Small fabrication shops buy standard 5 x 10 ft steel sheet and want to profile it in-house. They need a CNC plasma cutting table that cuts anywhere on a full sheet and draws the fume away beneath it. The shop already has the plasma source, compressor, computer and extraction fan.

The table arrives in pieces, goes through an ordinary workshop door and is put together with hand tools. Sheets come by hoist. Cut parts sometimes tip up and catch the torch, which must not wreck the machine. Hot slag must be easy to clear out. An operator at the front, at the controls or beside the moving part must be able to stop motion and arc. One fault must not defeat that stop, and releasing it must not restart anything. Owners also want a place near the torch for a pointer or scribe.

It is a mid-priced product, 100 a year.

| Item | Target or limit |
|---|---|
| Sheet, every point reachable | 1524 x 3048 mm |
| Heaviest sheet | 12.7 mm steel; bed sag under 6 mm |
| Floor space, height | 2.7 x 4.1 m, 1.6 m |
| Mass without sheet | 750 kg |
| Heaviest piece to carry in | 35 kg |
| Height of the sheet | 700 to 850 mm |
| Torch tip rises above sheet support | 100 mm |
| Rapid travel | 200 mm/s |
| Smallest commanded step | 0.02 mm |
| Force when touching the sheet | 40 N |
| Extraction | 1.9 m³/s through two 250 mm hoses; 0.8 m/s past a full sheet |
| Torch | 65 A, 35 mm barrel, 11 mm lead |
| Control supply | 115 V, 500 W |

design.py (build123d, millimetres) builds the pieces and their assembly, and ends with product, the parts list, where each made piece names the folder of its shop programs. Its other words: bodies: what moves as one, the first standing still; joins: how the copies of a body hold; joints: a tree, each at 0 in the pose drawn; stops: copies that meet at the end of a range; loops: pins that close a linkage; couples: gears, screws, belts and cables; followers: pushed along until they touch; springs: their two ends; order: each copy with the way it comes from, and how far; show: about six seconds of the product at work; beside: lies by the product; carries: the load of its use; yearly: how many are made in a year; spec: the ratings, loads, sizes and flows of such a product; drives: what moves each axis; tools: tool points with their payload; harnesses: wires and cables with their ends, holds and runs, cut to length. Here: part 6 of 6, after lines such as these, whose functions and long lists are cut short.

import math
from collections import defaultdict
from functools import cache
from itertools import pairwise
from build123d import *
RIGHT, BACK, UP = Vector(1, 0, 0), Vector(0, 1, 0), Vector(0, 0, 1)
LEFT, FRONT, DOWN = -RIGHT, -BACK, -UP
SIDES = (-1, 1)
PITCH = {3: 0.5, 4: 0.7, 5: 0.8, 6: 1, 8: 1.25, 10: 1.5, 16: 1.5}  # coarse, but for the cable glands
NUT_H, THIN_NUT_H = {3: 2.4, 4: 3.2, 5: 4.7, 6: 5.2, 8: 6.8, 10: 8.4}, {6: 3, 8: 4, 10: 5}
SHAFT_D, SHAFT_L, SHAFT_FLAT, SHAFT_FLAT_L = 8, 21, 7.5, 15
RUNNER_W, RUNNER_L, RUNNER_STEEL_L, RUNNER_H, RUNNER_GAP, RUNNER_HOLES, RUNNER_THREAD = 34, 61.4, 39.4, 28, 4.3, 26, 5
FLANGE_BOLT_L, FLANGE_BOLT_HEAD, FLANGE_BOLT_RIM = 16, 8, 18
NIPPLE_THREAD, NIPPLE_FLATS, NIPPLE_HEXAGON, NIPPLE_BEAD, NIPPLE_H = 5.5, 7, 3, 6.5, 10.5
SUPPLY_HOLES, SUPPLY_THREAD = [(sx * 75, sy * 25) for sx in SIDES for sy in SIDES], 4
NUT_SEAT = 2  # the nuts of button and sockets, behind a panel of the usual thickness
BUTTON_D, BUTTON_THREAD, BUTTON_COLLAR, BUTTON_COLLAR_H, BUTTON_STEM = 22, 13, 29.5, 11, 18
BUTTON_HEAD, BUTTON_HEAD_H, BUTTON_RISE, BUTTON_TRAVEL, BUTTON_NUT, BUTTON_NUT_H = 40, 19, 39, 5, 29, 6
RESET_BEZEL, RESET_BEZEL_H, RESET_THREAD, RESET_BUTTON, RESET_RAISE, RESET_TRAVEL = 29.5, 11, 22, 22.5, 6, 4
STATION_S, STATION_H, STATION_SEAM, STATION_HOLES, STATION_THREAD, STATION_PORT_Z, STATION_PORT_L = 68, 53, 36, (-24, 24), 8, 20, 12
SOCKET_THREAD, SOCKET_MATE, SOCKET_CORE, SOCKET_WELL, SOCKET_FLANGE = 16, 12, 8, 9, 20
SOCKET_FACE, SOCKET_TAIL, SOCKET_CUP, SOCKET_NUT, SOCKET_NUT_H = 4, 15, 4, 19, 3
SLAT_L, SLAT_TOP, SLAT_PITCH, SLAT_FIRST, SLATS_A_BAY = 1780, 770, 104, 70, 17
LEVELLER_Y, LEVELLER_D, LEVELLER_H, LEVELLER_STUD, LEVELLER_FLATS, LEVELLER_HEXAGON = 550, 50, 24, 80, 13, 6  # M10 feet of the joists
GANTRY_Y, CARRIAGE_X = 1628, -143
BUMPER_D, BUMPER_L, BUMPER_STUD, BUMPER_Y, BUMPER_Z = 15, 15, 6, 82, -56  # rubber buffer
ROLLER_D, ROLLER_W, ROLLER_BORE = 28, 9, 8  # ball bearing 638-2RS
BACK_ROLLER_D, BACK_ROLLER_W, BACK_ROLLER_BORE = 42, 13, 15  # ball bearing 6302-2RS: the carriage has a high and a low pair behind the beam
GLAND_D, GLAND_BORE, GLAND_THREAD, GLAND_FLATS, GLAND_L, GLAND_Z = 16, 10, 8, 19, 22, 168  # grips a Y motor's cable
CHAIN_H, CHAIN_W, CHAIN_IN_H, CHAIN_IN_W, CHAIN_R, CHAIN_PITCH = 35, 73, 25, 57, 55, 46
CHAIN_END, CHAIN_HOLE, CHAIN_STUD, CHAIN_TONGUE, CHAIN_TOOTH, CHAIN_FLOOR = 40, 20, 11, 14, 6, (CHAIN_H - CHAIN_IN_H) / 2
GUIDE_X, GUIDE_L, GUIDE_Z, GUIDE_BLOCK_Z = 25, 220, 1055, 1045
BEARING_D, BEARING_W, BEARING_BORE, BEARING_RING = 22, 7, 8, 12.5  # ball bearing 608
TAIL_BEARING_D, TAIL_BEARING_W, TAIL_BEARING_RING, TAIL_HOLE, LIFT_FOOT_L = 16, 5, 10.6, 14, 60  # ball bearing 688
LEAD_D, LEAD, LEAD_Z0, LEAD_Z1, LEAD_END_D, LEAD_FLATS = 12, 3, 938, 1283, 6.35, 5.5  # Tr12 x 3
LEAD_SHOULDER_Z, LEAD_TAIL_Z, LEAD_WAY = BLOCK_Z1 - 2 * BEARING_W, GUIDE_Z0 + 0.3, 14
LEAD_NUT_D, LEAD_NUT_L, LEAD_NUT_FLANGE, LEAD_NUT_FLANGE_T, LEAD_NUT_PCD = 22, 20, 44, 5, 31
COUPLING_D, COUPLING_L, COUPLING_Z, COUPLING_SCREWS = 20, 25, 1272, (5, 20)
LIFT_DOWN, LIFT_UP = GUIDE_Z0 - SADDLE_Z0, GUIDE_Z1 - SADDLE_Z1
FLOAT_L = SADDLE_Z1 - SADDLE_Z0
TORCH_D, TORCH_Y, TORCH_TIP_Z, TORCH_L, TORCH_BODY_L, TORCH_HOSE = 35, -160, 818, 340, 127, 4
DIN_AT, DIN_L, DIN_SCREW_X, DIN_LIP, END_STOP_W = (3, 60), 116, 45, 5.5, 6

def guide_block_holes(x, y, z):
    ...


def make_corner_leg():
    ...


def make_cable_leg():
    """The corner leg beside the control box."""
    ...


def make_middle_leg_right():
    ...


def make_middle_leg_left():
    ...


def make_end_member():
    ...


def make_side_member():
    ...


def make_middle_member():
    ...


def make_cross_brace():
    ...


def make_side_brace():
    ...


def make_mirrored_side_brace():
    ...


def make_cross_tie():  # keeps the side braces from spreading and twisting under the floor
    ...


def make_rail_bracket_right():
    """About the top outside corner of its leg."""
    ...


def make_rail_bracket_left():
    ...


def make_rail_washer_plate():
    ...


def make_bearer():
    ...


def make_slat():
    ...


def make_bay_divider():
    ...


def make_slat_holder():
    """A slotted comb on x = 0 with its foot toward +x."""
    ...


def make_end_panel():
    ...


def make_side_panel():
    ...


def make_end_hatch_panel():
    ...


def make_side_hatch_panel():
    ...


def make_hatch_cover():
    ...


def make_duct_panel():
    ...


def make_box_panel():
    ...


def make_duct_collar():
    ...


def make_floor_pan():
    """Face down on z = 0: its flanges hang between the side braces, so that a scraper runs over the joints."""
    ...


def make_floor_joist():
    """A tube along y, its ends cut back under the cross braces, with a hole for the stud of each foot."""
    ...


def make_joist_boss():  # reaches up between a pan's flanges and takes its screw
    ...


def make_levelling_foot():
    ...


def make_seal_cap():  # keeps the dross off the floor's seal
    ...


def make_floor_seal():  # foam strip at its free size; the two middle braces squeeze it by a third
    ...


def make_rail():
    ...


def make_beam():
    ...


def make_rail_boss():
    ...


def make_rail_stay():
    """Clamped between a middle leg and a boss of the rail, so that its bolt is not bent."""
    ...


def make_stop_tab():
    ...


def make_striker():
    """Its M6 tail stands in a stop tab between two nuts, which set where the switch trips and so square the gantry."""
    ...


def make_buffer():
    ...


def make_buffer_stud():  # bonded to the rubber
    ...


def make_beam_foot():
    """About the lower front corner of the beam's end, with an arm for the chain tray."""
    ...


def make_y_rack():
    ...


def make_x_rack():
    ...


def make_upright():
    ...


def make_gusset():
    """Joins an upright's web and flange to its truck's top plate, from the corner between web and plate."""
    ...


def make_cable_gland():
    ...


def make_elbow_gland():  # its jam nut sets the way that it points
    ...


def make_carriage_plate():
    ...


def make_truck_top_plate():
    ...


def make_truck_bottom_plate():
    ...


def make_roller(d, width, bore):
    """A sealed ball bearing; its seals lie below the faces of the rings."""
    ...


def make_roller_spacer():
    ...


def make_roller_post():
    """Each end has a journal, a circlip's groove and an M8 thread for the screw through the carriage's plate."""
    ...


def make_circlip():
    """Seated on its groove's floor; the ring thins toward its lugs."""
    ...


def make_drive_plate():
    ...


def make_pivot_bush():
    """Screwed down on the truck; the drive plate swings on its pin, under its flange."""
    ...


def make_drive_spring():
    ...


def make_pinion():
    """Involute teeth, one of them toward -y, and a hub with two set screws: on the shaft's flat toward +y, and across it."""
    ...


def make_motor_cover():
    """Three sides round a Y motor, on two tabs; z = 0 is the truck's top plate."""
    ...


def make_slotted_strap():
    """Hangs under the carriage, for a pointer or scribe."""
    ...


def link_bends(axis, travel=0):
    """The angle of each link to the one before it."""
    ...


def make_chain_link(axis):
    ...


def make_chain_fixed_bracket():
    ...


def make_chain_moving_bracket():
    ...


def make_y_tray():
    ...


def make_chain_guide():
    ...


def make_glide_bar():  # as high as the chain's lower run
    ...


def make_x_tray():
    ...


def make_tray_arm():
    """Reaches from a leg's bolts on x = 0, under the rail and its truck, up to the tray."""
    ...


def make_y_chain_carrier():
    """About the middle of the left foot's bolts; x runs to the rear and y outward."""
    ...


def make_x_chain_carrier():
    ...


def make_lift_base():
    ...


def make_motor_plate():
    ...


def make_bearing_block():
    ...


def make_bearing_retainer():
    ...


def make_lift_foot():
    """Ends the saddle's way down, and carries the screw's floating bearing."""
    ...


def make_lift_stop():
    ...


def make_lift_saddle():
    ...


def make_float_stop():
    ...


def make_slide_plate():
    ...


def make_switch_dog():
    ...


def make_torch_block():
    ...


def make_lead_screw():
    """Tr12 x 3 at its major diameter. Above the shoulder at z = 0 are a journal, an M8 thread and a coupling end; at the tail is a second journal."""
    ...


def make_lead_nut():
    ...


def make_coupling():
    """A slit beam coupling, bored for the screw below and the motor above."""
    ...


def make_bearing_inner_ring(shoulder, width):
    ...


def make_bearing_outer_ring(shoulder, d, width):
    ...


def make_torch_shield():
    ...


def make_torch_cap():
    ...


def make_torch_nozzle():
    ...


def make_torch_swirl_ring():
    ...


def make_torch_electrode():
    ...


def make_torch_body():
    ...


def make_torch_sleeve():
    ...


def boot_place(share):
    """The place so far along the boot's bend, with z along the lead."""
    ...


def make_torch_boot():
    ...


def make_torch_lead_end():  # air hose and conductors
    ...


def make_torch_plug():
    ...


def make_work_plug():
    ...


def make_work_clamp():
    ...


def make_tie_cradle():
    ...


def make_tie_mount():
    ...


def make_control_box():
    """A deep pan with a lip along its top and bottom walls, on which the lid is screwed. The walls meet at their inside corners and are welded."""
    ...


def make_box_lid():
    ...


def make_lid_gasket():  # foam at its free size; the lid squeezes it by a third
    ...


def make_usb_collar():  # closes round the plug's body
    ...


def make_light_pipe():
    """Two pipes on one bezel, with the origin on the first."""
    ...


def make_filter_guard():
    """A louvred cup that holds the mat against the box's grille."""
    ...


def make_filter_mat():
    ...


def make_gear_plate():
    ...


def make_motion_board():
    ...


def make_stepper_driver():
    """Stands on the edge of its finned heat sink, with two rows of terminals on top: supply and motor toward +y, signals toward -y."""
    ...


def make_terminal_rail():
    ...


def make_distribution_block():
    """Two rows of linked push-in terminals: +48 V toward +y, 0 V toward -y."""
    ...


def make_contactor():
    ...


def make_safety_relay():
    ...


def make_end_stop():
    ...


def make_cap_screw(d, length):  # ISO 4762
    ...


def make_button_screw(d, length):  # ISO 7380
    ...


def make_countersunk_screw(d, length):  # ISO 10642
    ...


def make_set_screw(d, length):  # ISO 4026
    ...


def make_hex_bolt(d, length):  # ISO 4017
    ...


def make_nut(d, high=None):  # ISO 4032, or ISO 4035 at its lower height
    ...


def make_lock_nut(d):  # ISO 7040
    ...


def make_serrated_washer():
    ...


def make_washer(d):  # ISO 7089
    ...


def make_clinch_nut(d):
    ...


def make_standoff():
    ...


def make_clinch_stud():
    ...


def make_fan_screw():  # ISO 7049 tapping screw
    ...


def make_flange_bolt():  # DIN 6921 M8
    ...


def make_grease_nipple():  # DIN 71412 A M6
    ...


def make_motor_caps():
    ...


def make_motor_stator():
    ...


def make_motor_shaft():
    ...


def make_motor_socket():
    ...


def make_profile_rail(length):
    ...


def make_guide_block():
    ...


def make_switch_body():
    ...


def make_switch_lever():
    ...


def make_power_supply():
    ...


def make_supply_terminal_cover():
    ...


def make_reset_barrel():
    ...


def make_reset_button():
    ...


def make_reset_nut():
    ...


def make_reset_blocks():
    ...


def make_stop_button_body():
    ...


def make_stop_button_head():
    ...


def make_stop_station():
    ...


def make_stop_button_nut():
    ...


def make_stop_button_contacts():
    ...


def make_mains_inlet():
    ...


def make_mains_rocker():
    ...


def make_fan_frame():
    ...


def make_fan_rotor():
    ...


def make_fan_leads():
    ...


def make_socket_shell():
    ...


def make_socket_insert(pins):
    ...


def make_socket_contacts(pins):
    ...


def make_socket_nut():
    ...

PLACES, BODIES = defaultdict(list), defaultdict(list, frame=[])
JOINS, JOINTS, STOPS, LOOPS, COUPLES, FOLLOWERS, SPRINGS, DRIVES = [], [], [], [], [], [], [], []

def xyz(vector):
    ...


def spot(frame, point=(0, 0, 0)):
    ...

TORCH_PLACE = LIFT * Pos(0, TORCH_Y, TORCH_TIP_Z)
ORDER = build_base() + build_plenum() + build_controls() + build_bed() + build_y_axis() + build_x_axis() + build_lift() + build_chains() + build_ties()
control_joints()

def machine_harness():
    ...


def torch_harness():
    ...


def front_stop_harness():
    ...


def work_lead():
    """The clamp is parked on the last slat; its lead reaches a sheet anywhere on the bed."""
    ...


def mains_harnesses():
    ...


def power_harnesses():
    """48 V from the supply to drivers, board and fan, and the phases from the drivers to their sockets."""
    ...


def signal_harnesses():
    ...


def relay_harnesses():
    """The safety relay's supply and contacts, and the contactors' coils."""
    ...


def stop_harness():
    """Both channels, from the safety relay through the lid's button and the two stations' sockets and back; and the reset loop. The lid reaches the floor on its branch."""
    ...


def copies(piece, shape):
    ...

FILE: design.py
if __name__ == "__main__":
    assembly = Compound(children=[
        *copies("Corner leg", make_corner_leg()),  # Corner leg
        *copies("Cable leg", make_cable_leg()),  # Cable leg
        *copies("Middle leg right", make_middle_leg_right()),  # Middle leg right
        *copies("Middle leg left", make_middle_leg_left()),  # Middle leg left
        *copies("End member", make_end_member()),  # End member
        *copies("Side member", make_side_member()),  # Side member
        *copies("Middle member", make_middle_member()),  # Middle member
        *copies("Cross brace", make_cross_brace()),  # Cross brace
        *copies("Side brace", make_side_brace()),  # Side brace
        *copies("Mirrored side brace", make_mirrored_side_brace()),  # Mirrored side brace
        *copies("Cross tie", make_cross_tie()),  # Cross tie
        *copies("Rail bracket right", make_rail_bracket_right()),  # Rail bracket right
        *copies("Rail bracket left", make_rail_bracket_left()),  # Rail bracket left
        *copies("Rail washer plate", make_rail_washer_plate()),  # Rail washer plate
        *copies("Bearer", make_bearer()),  # Bearer
        *copies("Slat holder", make_slat_holder()),  # Slat holder
        *copies("Slat", make_slat()),  # Slat
        *copies("Bay divider", make_bay_divider()),  # Bay divider
        *copies("End panel", make_end_panel()),  # End panel
        *copies("Side panel", make_side_panel()),  # Side panel
        *copies("End hatch panel", make_end_hatch_panel()),  # End hatch panel
        *copies("Side hatch panel", make_side_hatch_panel()),  # Side hatch panel
        *copies("Hatch cover", make_hatch_cover()),  # Hatch cover
        *copies("Duct panel", make_duct_panel()),  # Duct panel
        *copies("Box panel", make_box_panel()),  # Box panel
        *copies("Duct collar", make_duct_collar()),  # Duct collar
        *copies("Floor pan", make_floor_pan()),  # Floor pan
        *copies("Floor joist", make_floor_joist()),  # Floor joist
        *copies("Joist boss", make_joist_boss()),  # Joist boss
        *copies("Seal cap", make_seal_cap()),  # Seal cap
        *copies("Motor cover", make_motor_cover()),  # Motor cover
        *copies("Rail", make_rail()),  # Rail
        *copies("Rail boss", make_rail_boss()),  # Rail boss
        *copies("Rail stay", make_rail_stay()),  # Rail stay
        *copies("Stop tab", make_stop_tab()),  # Stop tab
        *copies("Striker", make_striker()),  # Striker
        *copies("Beam", make_beam()),  # Beam
        *copies("Beam foot", make_beam_foot()),  # Beam foot
        *copies("Upright", make_upright()),  # Upright
        *copies("Gusset", make_gusset()),  # Gusset
        *copies("Carriage plate", make_carriage_plate()),  # Carriage plate
        *copies("Truck top plate", make_truck_top_plate()),  # Truck top plate
        *copies("Truck bottom plate", make_truck_bottom_plate()),  # Truck bottom plate
        *copies("Drive plate", make_drive_plate()),  # Drive plate
        *copies("Slotted strap", make_slotted_strap()),  # Slotted strap
        *copies("Y tray", make_y_tray()),  # Y tray
        *copies("Chain guide", make_chain_guide()),  # Chain guide
        *copies("Glide bar", make_glide_bar()),  # Glide bar
        *copies("X tray", make_x_tray()),  # X tray
        *copies("Tray arm", make_tray_arm()),  # Tray arm
        *copies("Y chain carrier", make_y_chain_carrier()),  # Y chain carrier
        *copies("X chain carrier", make_x_chain_carrier()),  # X chain carrier
        *copies("Roller spacer", make_roller_spacer()),  # Roller spacer
        *copies("Roller post", make_roller_post()),  # Roller post
        *copies("Pivot bush", make_pivot_bush()),  # Pivot bush
        *copies("Drive spring", make_drive_spring()),  # Drive spring
        *copies("Pinion", make_pinion()),  # Pinion
        *copies("Lift base", make_lift_base()),  # Lift base
        *copies("Motor plate", make_motor_plate()),  # Motor plate
        *copies("Bearing block", make_bearing_block()),  # Bearing block
        *copies("Lift foot", make_lift_foot()),  # Lift foot
        *copies("Lift stop", make_lift_stop()),  # Lift stop
        *copies("Lift saddle", make_lift_saddle()),  # Lift saddle
        *copies("Slide plate", make_slide_plate()),  # Slide plate
        *copies("Switch dog", make_switch_dog()),  # Switch dog
        *copies("Torch block", make_torch_block()),  # Torch block
        *copies("Bearing retainer", make_bearing_retainer()),  # Bearing retainer
        *copies("Float stop", make_float_stop()),  # Float stop
        *copies("Control box", make_control_box()),  # Control box
        *copies("Box lid", make_box_lid()),  # Box lid
        *copies("Gear plate", make_gear_plate()),  # Gear plate
        *copies("Motion board", make_motion_board()),  # Motion board
        *copies("Y rack", make_y_rack()),  # Y rack
        *copies("X rack", make_x_rack()),  # X rack
        *copies("Roller", make_roller(ROLLER_D, ROLLER_W, ROLLER_BORE)),  # Roller
        *copies("Back roller", make_roller(BACK_ROLLER_D, BACK_ROLLER_W, BACK_ROLLER_BORE)),  # Back roller
        *copies("Circlip 15", make_circlip()),  # Circlip 15
        *copies("Levelling foot", make_levelling_foot()),  # Levelling foot
        *copies("Floor seal", make_floor_seal()),  # Floor seal
        *copies("Y chain link", make_chain_link("y")),  # Y chain link
        *copies("X chain link", make_chain_link("x")),  # X chain link
        *copies("Chain fixed bracket", make_chain_fixed_bracket()),  # Chain fixed bracket
        *copies("Chain moving bracket", make_chain_moving_bracket()),  # Chain moving bracket
        *copies("Cable gland", make_cable_gland()),  # Cable gland
        *copies("Elbow gland", make_elbow_gland()),  # Elbow gland
        *copies("Buffer", make_buffer()),  # Buffer
        *copies("Buffer stud", make_buffer_stud()),  # Buffer stud
        *copies("Tie cradle", make_tie_cradle()),  # Tie cradle
        *copies("Tie mount", make_tie_mount()),  # Tie mount
        *copies("Work clamp", make_work_clamp()),  # Work clamp
        *copies("Work plug", make_work_plug()),  # Work plug
        *copies("Torch plug", make_torch_plug()),  # Torch plug
        *copies("Socket 4 shell", make_socket_shell()),  # Socket 4 shell
        *copies("Socket 4 insert", make_socket_insert(4)),  # Socket 4 insert
        *copies("Socket 4 contacts", make_socket_contacts(4)),  # Socket 4 contacts
        *copies("Socket 4 nut", make_socket_nut()),  # Socket 4 nut
        *copies("Socket 8 shell", make_socket_shell()),  # Socket 8 shell
        *copies("Socket 8 insert", make_socket_insert(8)),  # Socket 8 insert
        *copies("Socket 8 contacts", make_socket_contacts(8)),  # Socket 8 contacts
        *copies("Socket 8 nut", make_socket_nut()),  # Socket 8 nut
        *copies("Socket 12 shell", make_socket_shell()),  # Socket 12 shell
        *copies("Socket 12 insert", make_socket_insert(12)),  # Socket 12 insert
        *copies("Socket 12 contacts", make_socket_contacts(12)),  # Socket 12 contacts
        *copies("Socket 12 nut", make_socket_nut()),  # Socket 12 nut
        *copies("Motor caps", make_motor_caps()),  # Motor caps
        *copies("Motor stator", make_motor_stator()),  # Motor stator
        *copies("Motor shaft", make_motor_shaft()),  # Motor shaft
        *copies("Motor socket", make_motor_socket()),  # Motor socket
        *copies("Lift rail", make_profile_rail(GUIDE_L)),  # Lift rail
        *copies("Lift guide block", make_guide_block()),  # Lift guide block
        *copies("Float rail", make_profile_rail(FLOAT_L)),  # Float rail
        *copies("Float guide block", make_guide_block()),  # Float guide block
        *copies("Lead screw", make_lead_screw()),  # Lead screw
        *copies("Lead nut", make_lead_nut()),  # Lead nut

        *copies("Coupling", make_coupling()),  # Coupling
        *copies("Bearing inner ring", make_bearing_inner_ring(BEARING_RING, BEARING_W)),  # Bearing inner ring
        *copies("Bearing outer ring", make_bearing_outer_ring(BEARING_RING, BEARING_D, BEARING_W)),  # Bearing outer ring
        *copies("Tail bearing inner ring", make_bearing_inner_ring(TAIL_BEARING_RING, TAIL_BEARING_W)),  # Tail bearing inner ring
        *copies("Tail bearing outer ring", make_bearing_outer_ring(TAIL_BEARING_RING, TAIL_BEARING_D, TAIL_BEARING_W)),  # Tail bearing outer ring
        *copies("Grease nipple", make_grease_nipple()),  # Grease nipple
        *copies("Switch body", make_switch_body()),  # Switch body
        *copies("Switch lever", make_switch_lever()),  # Switch lever
        *copies("Torch body", make_torch_body()),  # Torch body
        *copies("Torch sleeve", make_torch_sleeve()),  # Torch sleeve
        *copies("Torch boot", make_torch_boot()),  # Torch boot
        *copies("Torch lead end", make_torch_lead_end()),  # Torch lead end
        *copies("Torch electrode", make_torch_electrode()),  # Torch electrode
        *copies("Torch swirl ring", make_torch_swirl_ring()),  # Torch swirl ring
        *copies("Torch nozzle", make_torch_nozzle()),  # Torch nozzle
        *copies("Torch cap", make_torch_cap()),  # Torch cap
        *copies("Torch shield", make_torch_shield()),  # Torch shield
        *copies("Torch bolt", make_flange_bolt()),  # Torch bolt
        *copies("Power supply", make_power_supply()),  # Power supply
        *copies("Supply terminal cover", make_supply_terminal_cover()),  # Supply terminal cover
        *copies("Stepper driver", make_stepper_driver()),  # Stepper driver
        *copies("Terminal rail", make_terminal_rail()),  # Terminal rail
        *copies("Distribution block", make_distribution_block()),  # Distribution block
        *copies("Contactor", make_contactor()),  # Contactor
        *copies("Safety relay", make_safety_relay()),  # Safety relay
        *copies("End stop", make_end_stop()),  # End stop
        *copies("Stop button body", make_stop_button_body()),  # Stop button body
        *copies("Stop button head", make_stop_button_head()),  # Stop button head
        *copies("Stop button nut", make_stop_button_nut()),  # Stop button nut
        *copies("Stop button contacts", make_stop_button_contacts()),  # Stop button contacts
        *copies("Reset button body", make_reset_barrel()),  # Reset button body
        *copies("Reset button head", make_reset_button()),  # Reset button head
        *copies("Reset button nut", make_reset_nut()),  # Reset button nut
        *copies("Reset button contacts", make_reset_blocks()),  # Reset button contacts
        *copies("Stop station", make_stop_station()),  # Stop station
        *copies("Station head", make_stop_button_head()),  # Station head
        *copies("Mains inlet", make_mains_inlet()),  # Mains inlet
        *copies("Mains rocker", make_mains_rocker()),  # Mains rocker
        *copies("Fan frame", make_fan_frame()),  # Fan frame
        *copies("Fan rotor", make_fan_rotor()),  # Fan rotor
        *copies("Fan leads", make_fan_leads()),  # Fan leads
        *copies("Filter guard", make_filter_guard()),  # Filter guard
        *copies("Filter mat", make_filter_mat()),  # Filter mat
        *copies("Lid gasket", make_lid_gasket()),  # Lid gasket
        *copies("USB collar", make_usb_collar()),  # USB collar
        *copies("Light pipe", make_light_pipe()),  # Light pipe
        *copies("Button screw M3x8", make_button_screw(3, 8)),  # Button screw M3x8
        *copies("Button screw M4x5", make_button_screw(4, 5)),  # Button screw M4x5
        *copies("Button screw M4x6", make_button_screw(4, 6)),  # Button screw M4x6
        *copies("Button screw M4x8", make_button_screw(4, 8)),  # Button screw M4x8
        *copies("Button screw M4x12", make_button_screw(4, 12)),  # Button screw M4x12
        *copies("Button screw M5x8", make_button_screw(5, 8)),  # Button screw M5x8
        *copies("Button screw M6x8", make_button_screw(6, 8)),  # Button screw M6x8
        *copies("Button screw M6x20", make_button_screw(6, 20)),  # Button screw M6x20
        *copies("Button screw M8x20", make_button_screw(8, 20)),  # Button screw M8x20
        *copies("Button screw M8x25", make_button_screw(8, 25)),  # Button screw M8x25
        *copies("Button screw M8x30", make_button_screw(8, 30)),  # Button screw M8x30
        *copies("Button screw M8x55", make_button_screw(8, 55)),  # Button screw M8x55
        *copies("Button screw M8x65", make_button_screw(8, 65)),  # Button screw M8x65
        *copies("Cap screw M3x16", make_cap_screw(3, 16)),  # Cap screw M3x16
        *copies("Cap screw M4x16", make_cap_screw(4, 16)),  # Cap screw M4x16
        *copies("Cap screw M4x20", make_cap_screw(4, 20)),  # Cap screw M4x20
        *copies("Cap screw M4x40", make_cap_screw(4, 40)),  # Cap screw M4x40
        *copies("Cap screw M5x10", make_cap_screw(5, 10)),  # Cap screw M5x10
        *copies("Cap screw M5x12", make_cap_screw(5, 12)),  # Cap screw M5x12
        *copies("Cap screw M5x25", make_cap_screw(5, 25)),  # Cap screw M5x25
        *copies("Cap screw M6x12", make_cap_screw(6, 12)),  # Cap screw M6x12
        *copies("Cap screw M6x16", make_cap_screw(6, 16)),  # Cap screw M6x16
        *copies("Countersunk screw M3x10", make_countersunk_screw(3, 10)),  # Countersunk screw M3x10
        *copies("Countersunk screw M4x10", make_countersunk_screw(4, 10)),  # Countersunk screw M4x10
        *copies("Countersunk screw M4x16", make_countersunk_screw(4, 16)),  # Countersunk screw M4x16
        *copies("Countersunk screw M6x50", make_countersunk_screw(6, 50)),  # Countersunk screw M6x50
        *copies("Hex bolt M8x35", make_hex_bolt(8, 35)),  # Hex bolt M8x35
        *copies("Hex bolt M8x40", make_hex_bolt(8, 40)),  # Hex bolt M8x40
        *copies("Set screw M4x6", make_set_screw(4, 6)),  # Set screw M4x6
        *copies("Nut M3", make_nut(3)),  # Nut M3
        *copies("Nut M4", make_nut(4)),  # Nut M4
        *copies("Nut M5", make_nut(5)),  # Nut M5
        *copies("Nut M6", make_nut(6)),  # Nut M6
        *copies("Nut M8", make_nut(8)),  # Nut M8
        *copies("Nut M10", make_nut(10)),  # Nut M10
        *copies("Thin nut M6", make_nut(6, THIN_NUT_H[6])),  # Thin nut M6
        *copies("Washer M6", make_washer(6)),  # Washer M6
        *copies("Washer M8", make_washer(8)),  # Washer M8
        *copies("Thin nut M8", make_nut(8, THIN_NUT_H[8])),  # Thin nut M8
        *copies("Thin nut M10", make_nut(10, THIN_NUT_H[10])),  # Thin nut M10
        *copies("Lock nut M6", make_lock_nut(6)),  # Lock nut M6
        *copies("Lock nut M8", make_lock_nut(8)),  # Lock nut M8
        *copies("Serrated washer M5", make_serrated_washer()),  # Serrated washer M5
        *copies("Clinch nut M4", make_clinch_nut(4)),  # Clinch nut M4
        *copies("Clinch nut M6", make_clinch_nut(6)),  # Clinch nut M6
        *copies("Standoff M3", make_standoff()),  # Standoff M3
        *copies("Earth stud", make_clinch_stud()),  # Earth stud
        *copies("Fan screw", make_fan_screw()),  # Fan screw
    ])


# ---------------------------------------------------------------- product


def made(folder, material, finish):
    return {"folder": folder, "material": material, "finish": finish}


def bought(name, material, finish, grams, threads=None):
    return {"bought": name, "material": material, "finish": finish, "grams": grams, **({"threads": threads} if threads else {})}


def thread(d, start, end, male=False, pitch=None):
    return {"male": male, "d": d, "pitch": pitch or PITCH[d], "from": xyz(start), "to": xyz(end)}


def bracket_threads(reach, male):
    """The two M6 inserts in a chain bracket's floor, or the two studs under it."""
    return [thread(6, (CHAIN_END / 2, s * CHAIN_HOLE, -CHAIN_H / 2), (CHAIN_END / 2, s * CHAIN_HOLE, reach - CHAIN_H / 2), male) for s in SIDES]


def stride(x, y, z):
    move = {"x axis": round(x, 1), "y axis": round(y, 1), "z axis": round(z, 1)}
    for axis, travel in (("x", move["x axis"]), ("y", -move["y axis"])):
        move.update({f"{axis} link {k}": round(now - drawn, 4) + 0.0 for k, (now, drawn) in enumerate(zip(link_bends(axis, travel), link_bends(axis))) if k})
    return {"move": move, "seconds": 1 / STRIDES_A_SECOND, "steady": True}


def strides(way, seconds):
    count = round(seconds * STRIDES_A_SECOND)
    return [stride(*(way @ ((k + 1) / count))) for k in range(count)]


def cutting_cycle():
    home, middle = Vector(), Vector(-CARRIAGE_X, -GANTRY_Y - TORCH_Y, CUT_Z)
    rim = Edge.make_circle(DISC_R, Plane(middle, x_dir=BACK, z_dir=DOWN))
    pierce = rim @ 0
    above = pierce + UP * (LIFT_UP - 20 - CUT_Z)
    return [*strides(Line(home, above), 1), *strides(Line(above, pierce), 0.5), {"light": True, "seconds": 0.25}, *strides(rim, 3),
            *strides(Line(pierce, above), 0.5), *strides(Line(above, home), 1)]


STEEL, SHEET, ALUMINIUM, FREE_CUTTING = "mild steel S235", "steel DC01", "aluminium 6061-T6", "free-cutting steel 11SMnPb30"
BRONZE, GEAR_STEEL, GALVANISED, GLIDE_PLASTIC = "phosphor bronze", "steel C45", "galvanised steel DX51D", "UHMW-PE"
GREEN, BLACK, ANODISED, ZINC = "#4fd455 paint", "#17191a paint", "#3f7a48 anodised aluminium", "zinc steel"
BARE, DARK, MILL_SCALE, COLD_ROLLED = "#6b6560 steel", "#4b4d52 steel", "#6f7887 steel", "#8a8889 steel"  # uncoated, oiled
MOTOR = "two-phase stepper motor with a JST VH socket, NEMA 23 frame, 112 long, D shaft 8, 3 N m"
LIFT_GUIDE, FLOAT_GUIDE = (f"profile rail and carriage 15, standard, {length} long, 11.4 kN" for length in (GUIDE_L, FLOAT_L))
LEAD_SET = "lead screw Tr12 x 3 with machined end and flanged bronze nut"
SWITCH = "lever microswitch V3, roller lever 25 mm, 5 A 250 V"
TORCH = "machine plasma torch 65 A, 35 mm barrel, with consumables"
SUPPLY = "enclosed power supply 48 V 350 W, 7.3 A, 215 x 115 x 30"
STOP_BUTTON = "emergency stop button 22 mm, 40 mm head, twist release, 2 NC"
PUSH_BUTTON = "industrial push button 22 mm, momentary, raised, 1 NO"
INLET = "IEC appliance inlet with switch and fuse, C14, 10 A, screwed"
FAN = "axial fan 60 x 60 x 25, 48 V 3 W, 38 m3/h"
FILTER = "filter guard 60 x 60 with a washable mat, 45 ppi"
STATION = "emergency stop button in a box 68 x 68 x 53, IP65, twist release, 2 NC, M12 connector"
BUFFER = "rubber buffer 15 x 15, 70 Shore A, stud M4 x 6"
DRAG_CHAIN = "drag chain 25 x 57 inside, R 55, pitch 46, snap-open, with separators and end brackets"
SOCKET = {pins: f"circular connector M12 A, {pins} pins, panel, front mount, {volts} V, {amps} A" for pins, volts, amps in ((4, 250, 4), (8, 30, 2), (12, 30, 1.5))}
SOCKET_THREADS = [thread(SOCKET_THREAD, (0, 0, -SOCKET_TAIL), (0, 0, 0), True, 1.5), thread(SOCKET_MATE, (0, 0, SOCKET_FACE - SOCKET_WELL), (0, 0, SOCKET_FACE), False, 1)]
SOCKET_NUT_THREADS = [thread(SOCKET_THREAD, (0, 0, -NUT_SEAT - SOCKET_NUT_H), (0, 0, -NUT_SEAT), False, 1.5)]
BUTTON_THREADS = [thread(BUTTON_D, (0, 0, -BUTTON_THREAD), (0, 0, -0.5), True, 1.5)]
BUTTON_NUT_THREADS = [thread(BUTTON_D, (0, 0, -NUT_SEAT - BUTTON_NUT_H), (0, 0, -NUT_SEAT), False, 1.5)]
GUIDE_THREADS = [thread(4, (x, y, RUNNER_H), (x, y, RUNNER_H - RUNNER_THREAD)) for x, _, y in guide_block_holes(0, 0, 0)]
CUT_Z = SLAT_TOP + 5 - TORCH_TIP_Z  # cutting height over 3 mm sheet
DISC_R, STRIDES_A_SECOND = 600, 12

PIECES = {
    "Corner leg": made("corner_leg", STEEL, GREEN),
    "Cable leg": made("cable_leg", STEEL, GREEN),
    "Middle leg right": made("middle_leg_right", STEEL, GREEN),
    "Middle leg left": made("middle_leg_left", STEEL, GREEN),
    "End member": made("end_member", STEEL, BLACK),
    "Side member": made("side_member", STEEL, BLACK),
    "Middle member": made("middle_member", STEEL, BLACK),
    "Cross brace": made("cross_brace", STEEL, BLACK),
    "Side brace": made("side_brace", STEEL, BLACK),
    "Mirrored side brace": made("mirrored_side_brace", STEEL, BLACK),
    "Cross tie": made("cross_tie", STEEL, BLACK),
    "Rail bracket right": made("rail_bracket_right", STEEL, BLACK),
    "Rail bracket left": made("rail_bracket_left", STEEL, BLACK),
    "Rail washer plate": made("rail_washer_plate", STEEL, ZINC),
    "Bearer": made("bearer", STEEL, BARE),
    "Slat holder": made("slat_holder", STEEL, BARE),
    "Slat": made("slat", STEEL, MILL_SCALE),
    "Bay divider": made("bay_divider", STEEL, BARE),
    "End panel": made("end_panel", SHEET, COLD_ROLLED),
    "Side panel": made("side_panel", SHEET, COLD_ROLLED),
    "End hatch panel": made("end_hatch_panel", SHEET, COLD_ROLLED),
    "Side hatch panel": made("side_hatch_panel", SHEET, COLD_ROLLED),
    "Hatch cover": made("hatch_cover", SHEET, COLD_ROLLED),
    "Duct panel": made("duct_panel", SHEET, COLD_ROLLED),
    "Box panel": made("box_panel", SHEET, COLD_ROLLED),
    "Duct collar": made("duct_collar", SHEET, COLD_ROLLED),
    "Floor pan": made("floor_pan", SHEET, COLD_ROLLED),
    "Floor joist": made("floor_joist", STEEL, BARE),
    "Joist boss": made("joist_boss", STEEL, BARE),
    "Seal cap": made("seal_cap", SHEET, COLD_ROLLED),
    "Motor cover": made("motor_cover", SHEET, MILL_SCALE),
    "Rail": made("rail", STEEL, BARE),
    "Rail boss": made("rail_boss", STEEL, BARE),
    "Rail stay": made("rail_stay", FREE_CUTTING, ZINC),
    "Stop tab": made("stop_tab", STEEL, BARE),
    "Striker": made("striker", FREE_CUTTING, ZINC),
    "Beam": made("beam", STEEL, DARK),
    "Beam foot": made("beam_foot", STEEL, DARK),
    "Upright": made("upright", STEEL, BLACK),
    "Gusset": made("gusset", STEEL, BLACK),
    "Carriage plate": made("carriage_plate", STEEL, BLACK),
    "Truck top plate": made("truck_top_plate", STEEL, BLACK),
    "Truck bottom plate": made("truck_bottom_plate", STEEL, BLACK),
    "Drive plate": made("drive_plate", STEEL, ZINC),
    "Slotted strap": made("slotted_strap", STEEL, BLACK),
    "Y tray": made("y_tray", STEEL, BLACK),
    "Chain guide": made("chain_guide", STEEL, BLACK),
    "Glide bar": made("glide_bar", GLIDE_PLASTIC, "black plastic"),
    "X tray": made("x_tray", STEEL, BLACK),
    "Tray arm": made("tray_arm", STEEL, BLACK),
    "Y chain carrier": made("y_chain_carrier", STEEL, BLACK),
    "X chain carrier": made("x_chain_carrier", STEEL, BLACK),
    "Roller spacer": made("roller_spacer", FREE_CUTTING, ZINC),
    "Roller post": made("roller_post", FREE_CUTTING, "blackened steel"),
    "Pivot bush": made("pivot_bush", BRONZE, "bronze"),
    "Drive spring": made("drive_spring", "spring steel", "blackened steel"),
    "Pinion": made("pinion", GEAR_STEEL, "blackened steel"),
    "Lift base": made("lift_base", ALUMINIUM, ANODISED),
    "Motor plate": made("motor_plate", ALUMINIUM, ANODISED),
    "Bearing block": made("bearing_block", ALUMINIUM, ANODISED),
    "Lift foot": made("lift_foot", ALUMINIUM, ANODISED),
    "Lift stop": made("lift_stop", ALUMINIUM, ANODISED),
    "Lift saddle": made("lift_saddle", ALUMINIUM, "aluminium"),
    "Slide plate": made("slide_plate", ALUMINIUM, "aluminium"),
    "Switch dog": made("switch_dog", ALUMINIUM, "aluminium"),
    "Torch block": made("torch_block", ALUMINIUM, "#3a3d44 anodised aluminium"),
    "Bearing retainer": made("bearing_retainer", STEEL, ZINC),
    "Float stop": made("float_stop", STEEL, ZINC),
    "Control box": made("control_box", SHEET, BLACK),
    "Box lid": made("box_lid", SHEET, BLACK),
    "Gear plate": made("gear_plate", GALVANISED, ZINC),
    "Motion board": made("motion_board", "FR4", "green plastic"),
    "Y rack": bought("gear rack module 1.25, 12 x 12, 3636 long", STEEL, BARE, 3630),
    "X rack": bought("gear rack module 1.25, 12 x 12, 1728 long", STEEL, BARE, 1720),
    "Roller": bought("sealed ball bearing 638-2RS, 8 x 28 x 9", "bearing steel", "bright steel", 29),
    "Back roller": bought("sealed ball bearing 6302-2RS, 15 x 42 x 13", "bearing steel", "bright steel", 82),
    "Circlip 15": bought("shaft circlip DIN 471 15 x 1, groove 14.3 x 1.1", "spring steel", "blackened steel", 0.72),
    "Levelling foot": bought("levelling foot M10 x 80, rigid steel base 50, 500 kg", "steel", ZINC, 165, [thread(10, (0, 0, LEVELLER_H), (0, 0, LEVELLER_H + LEVELLER_STUD), True)]),
    "Floor seal": bought("self-adhesive silicone foam strip 18 x 20", "foam", "black rubber", 150),
    "Y chain link": bought(DRAG_CHAIN, "pa6 glass filled", "black plastic", 41),
    "X chain link": bought(DRAG_CHAIN, "pa6 glass filled", "black plastic", 41),
    "Chain fixed bracket": bought(DRAG_CHAIN, "pa6 glass filled", "black plastic", 38, bracket_threads(CHAIN_FLOOR, False)),
    "Chain moving bracket": bought(DRAG_CHAIN, "pa6 glass filled", "black plastic", 48, bracket_threads(-CHAIN_STUD, True)),
    "Cable gland": bought("cable gland M16 x 1.5, for 4.5 to 10 mm", "pa6", "black plastic", 6, [thread(GLAND_D, (0, 0, -GLAND_THREAD), (0, 0, 0), True)]),
    "Elbow gland": bought("90 degree elbow cable gland M16 x 1.5 with jam nut, for 4.5 to 10 mm", "pa6", "black plastic", 11, [thread(GLAND_D, (0, 0, -GLAND_THREAD), (0, 0, 0), True)]),
    "Buffer": bought(BUFFER, "rubber", "black rubber", 3),
    "Buffer stud": bought(BUFFER, "steel", ZINC, 3, [thread(4, (0, 0, -BUMPER_STUD), (0, 0, 0), True)]),
    "Tie cradle": bought("screwed cable tie mount 18 x 12, for M4", "pa6", "black plastic", 1),
    "Tie mount": bought("self-adhesive cable tie mount 19 x 19", "pa6", "black plastic", 1),
    "Work clamp": bought("sprung earth clip 200 A, brass", "brass", "brass", 190),
    "Work plug": bought("welding cable plug 10-25, 9 mm pin", "brass in pvc", "black plastic", 55),
    "Torch plug": bought("central plug of a plasma torch lead", "brass in pa6", "black plastic", 130),
    "Socket 4 shell": bought(SOCKET[4], "brass, nickel plated", "nickel", 18, SOCKET_THREADS),
    "Socket 4 insert": bought(SOCKET[4], "pa66", "black plastic", 2),
    "Socket 4 contacts": bought(SOCKET[4], "brass, gold plated", "gold", 0.77),
    "Socket 4 nut": bought(SOCKET[4], "brass, nickel plated", "nickel", 2.8, SOCKET_NUT_THREADS),
    "Socket 8 shell": bought(SOCKET[8], "brass, nickel plated", "nickel", 18, SOCKET_THREADS),
    "Socket 8 insert": bought(SOCKET[8], "pa66", "black plastic", 2),
    "Socket 8 contacts": bought(SOCKET[8], "brass, gold plated", "gold", 1.13),
    "Socket 8 nut": bought(SOCKET[8], "brass, nickel plated", "nickel", 2.8, SOCKET_NUT_THREADS),
    "Socket 12 shell": bought(SOCKET[12], "brass, nickel plated", "nickel", 18, SOCKET_THREADS),
    "Socket 12 insert": bought(SOCKET[12], "pa66", "black plastic", 2),
    "Socket 12 contacts": bought(SOCKET[12], "brass, gold plated", "gold", 1.35),
    "Socket 12 nut": bought(SOCKET[12], "brass, nickel plated", "nickel", 2.8, SOCKET_NUT_THREADS),
    "Motor caps": bought(MOTOR, "die-cast aluminium", "aluminium", 105.8),
    "Motor stator": bought(MOTOR, "laminated steel", "black paint", 1484.8),
    "Motor shaft": bought(MOTOR, "stainless steel 303", "ground steel", 9.4),
    "Motor socket": bought(MOTOR, "pa66", "white plastic", 1),
    "Lift rail": bought(LIFT_GUIDE, "bearing steel", "ground steel", 319),
    "Lift guide block": bought(LIFT_GUIDE, "bearing steel", "ground steel", 180, GUIDE_THREADS),
    "Float rail": bought(FLOAT_GUIDE, "bearing steel", "ground steel", 116),
    "Float guide block": bought(FLOAT_GUIDE, "bearing steel", "ground steel", 180, GUIDE_THREADS),
    "Lead screw": bought(LEAD_SET, "steel C45", "bright steel", 230, [thread(LEAD_D, (0, 0, LEAD_TAIL_Z - LEAD_SHOULDER_Z), (0, 0, 0), True, LEAD),
                                                                    thread(8, (0, 0, 2 * BEARING_W), (0, 0, COUPLING_Z - 0.5 - LEAD_SHOULDER_Z), True)]),
    "Lead nut": bought(LEAD_SET, "bronze", "bronze", 90, [thread(LEAD_D, (0, 0, -LEAD_NUT_FLANGE_T), (0, 0, LEAD_NUT_L), False, LEAD)]),
    "Coupling": bought("beam coupling 20 x 25, bores 8 and 6.35", "aluminium", "aluminium", 17, [thread(4, (0, COUPLING_D / 2, z), (0, SHAFT_D / 2, z)) for z in COUPLING_SCREWS]),
    "Bearing inner ring": {"bought": "BEARING 608"},
    "Bearing outer ring": {"bought": "BEARING 608"},
    "Tail bearing inner ring": {"bought": "BEARING 688"},
    "Tail bearing outer ring": {"bought": "BEARING 688"},
    "Grease nipple": bought("grease nipple M6, DIN 71412 A, straight", ZINC, ZINC, 3.1, [thread(6, (0, 0, -NIPPLE_THREAD), (0, 0, 0), True)]),
    "Switch body": bought(SWITCH, "pbt", "#a82828 plastic", 6.1),
    "Switch lever": bought(SWITCH, "stainless steel 304", "stainless steel", 0.84),
    "Torch body": bought(TORCH, "brass in glass-filled resin", "#3c3d42 plastic", 220),
    "Torch sleeve": bought(TORCH, "glass-fibre tube", "#3c3d42 plastic", 110),
    "Torch boot": bought(TORCH, "rubber", "black rubber", 25),
    "Torch lead end": bought(TORCH, "copper wire in pvc", "black rubber", 45),
    "Torch electrode": bought(TORCH, "copper", "copper", 9),
    "Torch swirl ring": bought(TORCH, "polyimide", "brown plastic", 2),
    "Torch nozzle": bought(TORCH, "copper", "copper", 8),
    "Torch cap": bought(TORCH, "brass", "brass", 40),
    "Torch shield": bought(TORCH, "copper", "copper", 15),
    "Torch bolt": bought("hex flange bolt M8 x 16, class 8.8, zinc plated, DIN 6921", "steel, class 8.8", "zinc steel", 15.9, [thread(8, (0, 0, -1), (0, 0, -FLANGE_BOLT_L), True)]),
    "Power supply": bought(SUPPLY, "aluminium", "aluminium", 760, [thread(4, (x, y, 0), (x, y, SUPPLY_THREAD)) for x, y in SUPPLY_HOLES]),
    "Supply terminal cover": bought(SUPPLY, "pc", "clear", 2.6),
    "Stepper driver": bought("two-phase stepper driver 20 to 50 V, 4.2 A, 118 x 75.5 x 34", "aluminium", "black paint", 280),
    "Terminal rail": bought(f"top-hat rail 35 x 7.5, cut to {DIN_L}", "steel", ZINC, 41),
    "Distribution block": bought("two-pole distribution block for a 35 mm rail, 2 x 7 push-in ways of 2.5 mm2, 24 A", "PA6-GF30 V0", "light grey plastic", 55),
    "Contactor": bought("installation contactor for a 35 mm rail, 1 NO and 1 NC mirror contact, 20 A, 15 A at 48 V DC, coil 48 V DC 2 W with suppressor", "PA6-GF30 V0", "light grey plastic", 130),
    "Safety relay": bought("two-channel safety relay for a 35 mm rail, 24 to 240 V AC/DC, cross-fault detection, monitored reset, 4 NO 6 A", "PA6-GF30 V0", "yellow plastic", 200),
    "End stop": bought("spring end clip for a 35 mm rail", "pa6", "grey plastic", 6),
    "Stop button body": bought(STOP_BUTTON, "pa6", "yellow plastic", 14, BUTTON_THREADS),
    "Stop button head": bought(STOP_BUTTON, "pa6", "red plastic", 14),
    "Stop button nut": bought(STOP_BUTTON, "pa6", "grey plastic", 4, BUTTON_NUT_THREADS),
    "Stop button contacts": bought(STOP_BUTTON, "pa6", "grey plastic", 28),
    "Reset button body": bought(PUSH_BUTTON, "pa66", "black plastic", 12, [thread(RESET_THREAD, (0, 0, -1), (0, 0, -14), True, 1.5)]),
    "Reset button head": bought(PUSH_BUTTON, "pc", "blue plastic", 2.5),
    "Reset button nut": bought(PUSH_BUTTON, "pa66", "grey plastic", 3, [thread(RESET_THREAD, (0, 0, -2), (0, 0, -7), False, 1.5)]),
    "Reset button contacts": bought(PUSH_BUTTON, "pa66", "grey plastic", 19),
    "Stop station": bought(STATION, "pc", "yellow plastic", 150, [thread(4, (0, y, 0), (0, y, STATION_THREAD)) for y in STATION_HOLES]),
    "Station head": bought(STATION, "pa6", "red plastic", 14),
    "Mains inlet": bought(INLET, "pa6", "black plastic", 28),
    "Mains rocker": bought(INLET, "pc", "red plastic", 1.5),
    "Fan frame": bought(FAN, "pbt, glass-filled", "black plastic", 37.7),
    "Fan rotor": bought(FAN, "pbt, glass-filled, on a steel ring magnet", "dark grey plastic", 26),
    "Fan leads": bought(FAN, "copper wire in pvc", "red plastic", 0.17),
    "Filter guard": bought(FILTER, "abs", "black plastic", 9),
    "Filter mat": bought(FILTER, "foam", "dark grey plastic", 1),
    "Lid gasket": bought("self-adhesive EPDM foam tape, 3 thick", "foam", "black rubber", 9),
    "USB collar": bought("self-adhesive foam gasket for a USB-B port", "foam", "black rubber", 0.2),
    "Light pipe": bought("twin light pipe for a panel, 3 mm", "pc", "clear", 0.14),
    "Button screw M3x8": {"bought": "ISO7380 M3x8", "finish": ZINC},
    "Button screw M4x5": {"bought": "ISO7380 M4x5", "finish": ZINC},
    "Button screw M4x6": {"bought": "ISO7380 M4x6", "finish": ZINC},
    "Button screw M4x8": {"bought": "ISO7380 M4x8", "finish": ZINC},
    "Button screw M4x12": {"bought": "ISO7380 M4x12", "finish": ZINC},
    "Button screw M5x8": {"bought": "ISO7380 M5x8", "finish": ZINC},
    "Button screw M6x8": {"bought": "ISO7380 M6x8", "finish": ZINC},
    "Button screw M6x20": {"bought": "ISO7380 M6x20", "finish": ZINC},
    "Button screw M8x20": {"bought": "ISO7380 M8x20", "finish": ZINC},
    "Button screw M8x25": {"bought": "ISO7380 M8x25", "finish": ZINC},
    "Button screw M8x30": {"bought": "ISO7380 M8x30", "finish": ZINC},
    "Button screw M8x55": {"bought": "ISO7380 M8x55", "finish": ZINC},
    "Button screw M8x65": {"bought": "ISO7380 M8x65", "finish": ZINC},
    "Cap screw M3x16": {"bought": "ISO4762 M3x16"},
    "Cap screw M4x16": {"bought": "ISO4762 M4x16"},
    "Cap screw M4x20": {"bought": "ISO4762 M4x20"},
    "Cap screw M4x40": {"bought": "ISO4762 M4x40"},
    "Cap screw M5x10": {"bought": "ISO4762 M5x10"},
    "Cap screw M5x12": {"bought": "ISO4762 M5x12"},
    "Cap screw M5x25": {"bought": "ISO4762 M5x25"},
    "Cap screw M6x12": {"bought": "ISO4762 M6x12"},
    "Cap screw M6x16": {"bought": "ISO4762 M6x16"},
    "Countersunk screw M3x10": {"bought": "ISO10642 M3x10", "finish": ZINC},
    "Countersunk screw M4x10": {"bought": "ISO10642 M4x10", "finish": ZINC},
    "Countersunk screw M4x16": {"bought": "ISO10642 M4x16", "finish": ZINC},
    "Countersunk screw M6x50": {"bought": "ISO10642 M6x50", "finish": ZINC},
    "Hex bolt M8x35": {"bought": "ISO4017 M8x35"},
    "Hex bolt M8x40": {"bought": "ISO4017 M8x40"},
    "Set screw M4x6": {"bought": "ISO4026 M4x6"},
    "Nut M3": {"bought": "ISO4032 M3"},
    "Nut M4": {"bought": "ISO4032 M4"},
    "Nut M5": {"bought": "ISO4032 M5"},
    "Nut M6": {"bought": "ISO4032 M6"},
    "Nut M8": {"bought": "ISO4032 M8"},
    "Nut M10": {"bought": "ISO4032 M10", "finish": BARE},
    "Thin nut M6": {"bought": "ISO4035 M6"},
    "Washer M6": {"bought": "ISO7089 M6"},
    "Washer M8": {"bought": "ISO7089 M8", "finish": "blackened steel"},
    "Thin nut M8": {"bought": "ISO4035 M8"},
    "Thin nut M10": {"bought": "ISO4035 M10"},
    "Lock nut M6": {"bought": "ISO7040 M6"},
    "Lock nut M8": {"bought": "ISO7040 M8"},
    "Serrated washer M5": bought("serrated safety washer M5, 5.3 x 9 x 0.6", "spring steel", "blackened steel", 0.2),
    "Clinch nut M4": {"bought": "CLINCH M4"},
    "Clinch nut M6": {"bought": "CLINCH M6"},
    "Standoff M3": {"bought": "STANDOFF M3x8"},
    "Earth stud": {"bought": "STUD M4x10"},
    "Fan screw": {"bought": "TAPPING 5.5x13"},
}

product = {
    "name": "CNC plasma cutting table, 5 x 10 ft",
    "yearly": 100,
    "pieces": PIECES,
    "bodies": dict(BODIES),
    "joins": JOINS,
    "joints": JOINTS,
    "stops": STOPS,
    "loops": LOOPS,
    "couples": COUPLES,
    "followers": FOLLOWERS,
    "springs": SPRINGS,
    "drives": DRIVES,
    "tools": [{"on": "Torch shield-1", "at": spot(TORCH_PLACE), "payload_kg": 1}],  # the pull of the torch's lead
    "carries": [{"on": [f"Slat-{k + 1}" for k in range(2 * SLATS_A_BAY)], "newtons": 4560}],  # a full sheet of 12.7 mm steel
    "harnesses": [machine_harness(), torch_harness(), front_stop_harness(), work_lead(), *mains_harnesses(), *power_harnesses(), *signal_harnesses(), *relay_harnesses(), stop_harness()],
    "beside": ["Torch plug-1", "Work plug-1"],
    "order": ORDER,
    "show": cutting_cycle(),
    "spec": {"size": [2363, 3700, 1417], "grams": 600000, "volts": 115, "watts": 400,
             "work": [{"drive": "x axis", "by": "motor", "out": "x axis", "travel": 1524, "newtons": 30, "rated": 100},  # the drag of chains and leads
                      {"drive": "y axis", "by": "motor", "out": "y axis", "travel": 3048, "newtons": 60, "rated": 200},
                      {"drive": "z axis", "by": "motor", "out": "z axis", "travel": 140, "newtons": 50, "rated": 500}],
             "loads": [{"on": "Torch shield-1", "newtons": 200, "way": xyz(way)} for way in (RIGHT, FRONT, BACK)],  # an axis stalls with the torch against a tipped part
             "flows": [{"of": "air", "bar": 6, "in": spot(TORCH_PLACE * boot_place(0.98)), "out": spot(TORCH_PLACE, (0, 0, 0.5)), "bore": 1}],
             "mates": [["Motor plate-1", "NEMA 23 mount"], ["Drive plate-1", "NEMA 23 mount"], ["Lift base-1", "rail bed 15"], ["Slide plate-1", "square block 15 table"],
                       ["Box lid-1", "22 hole"], ["Socket 4 shell-1", "M12 female"]]},
}
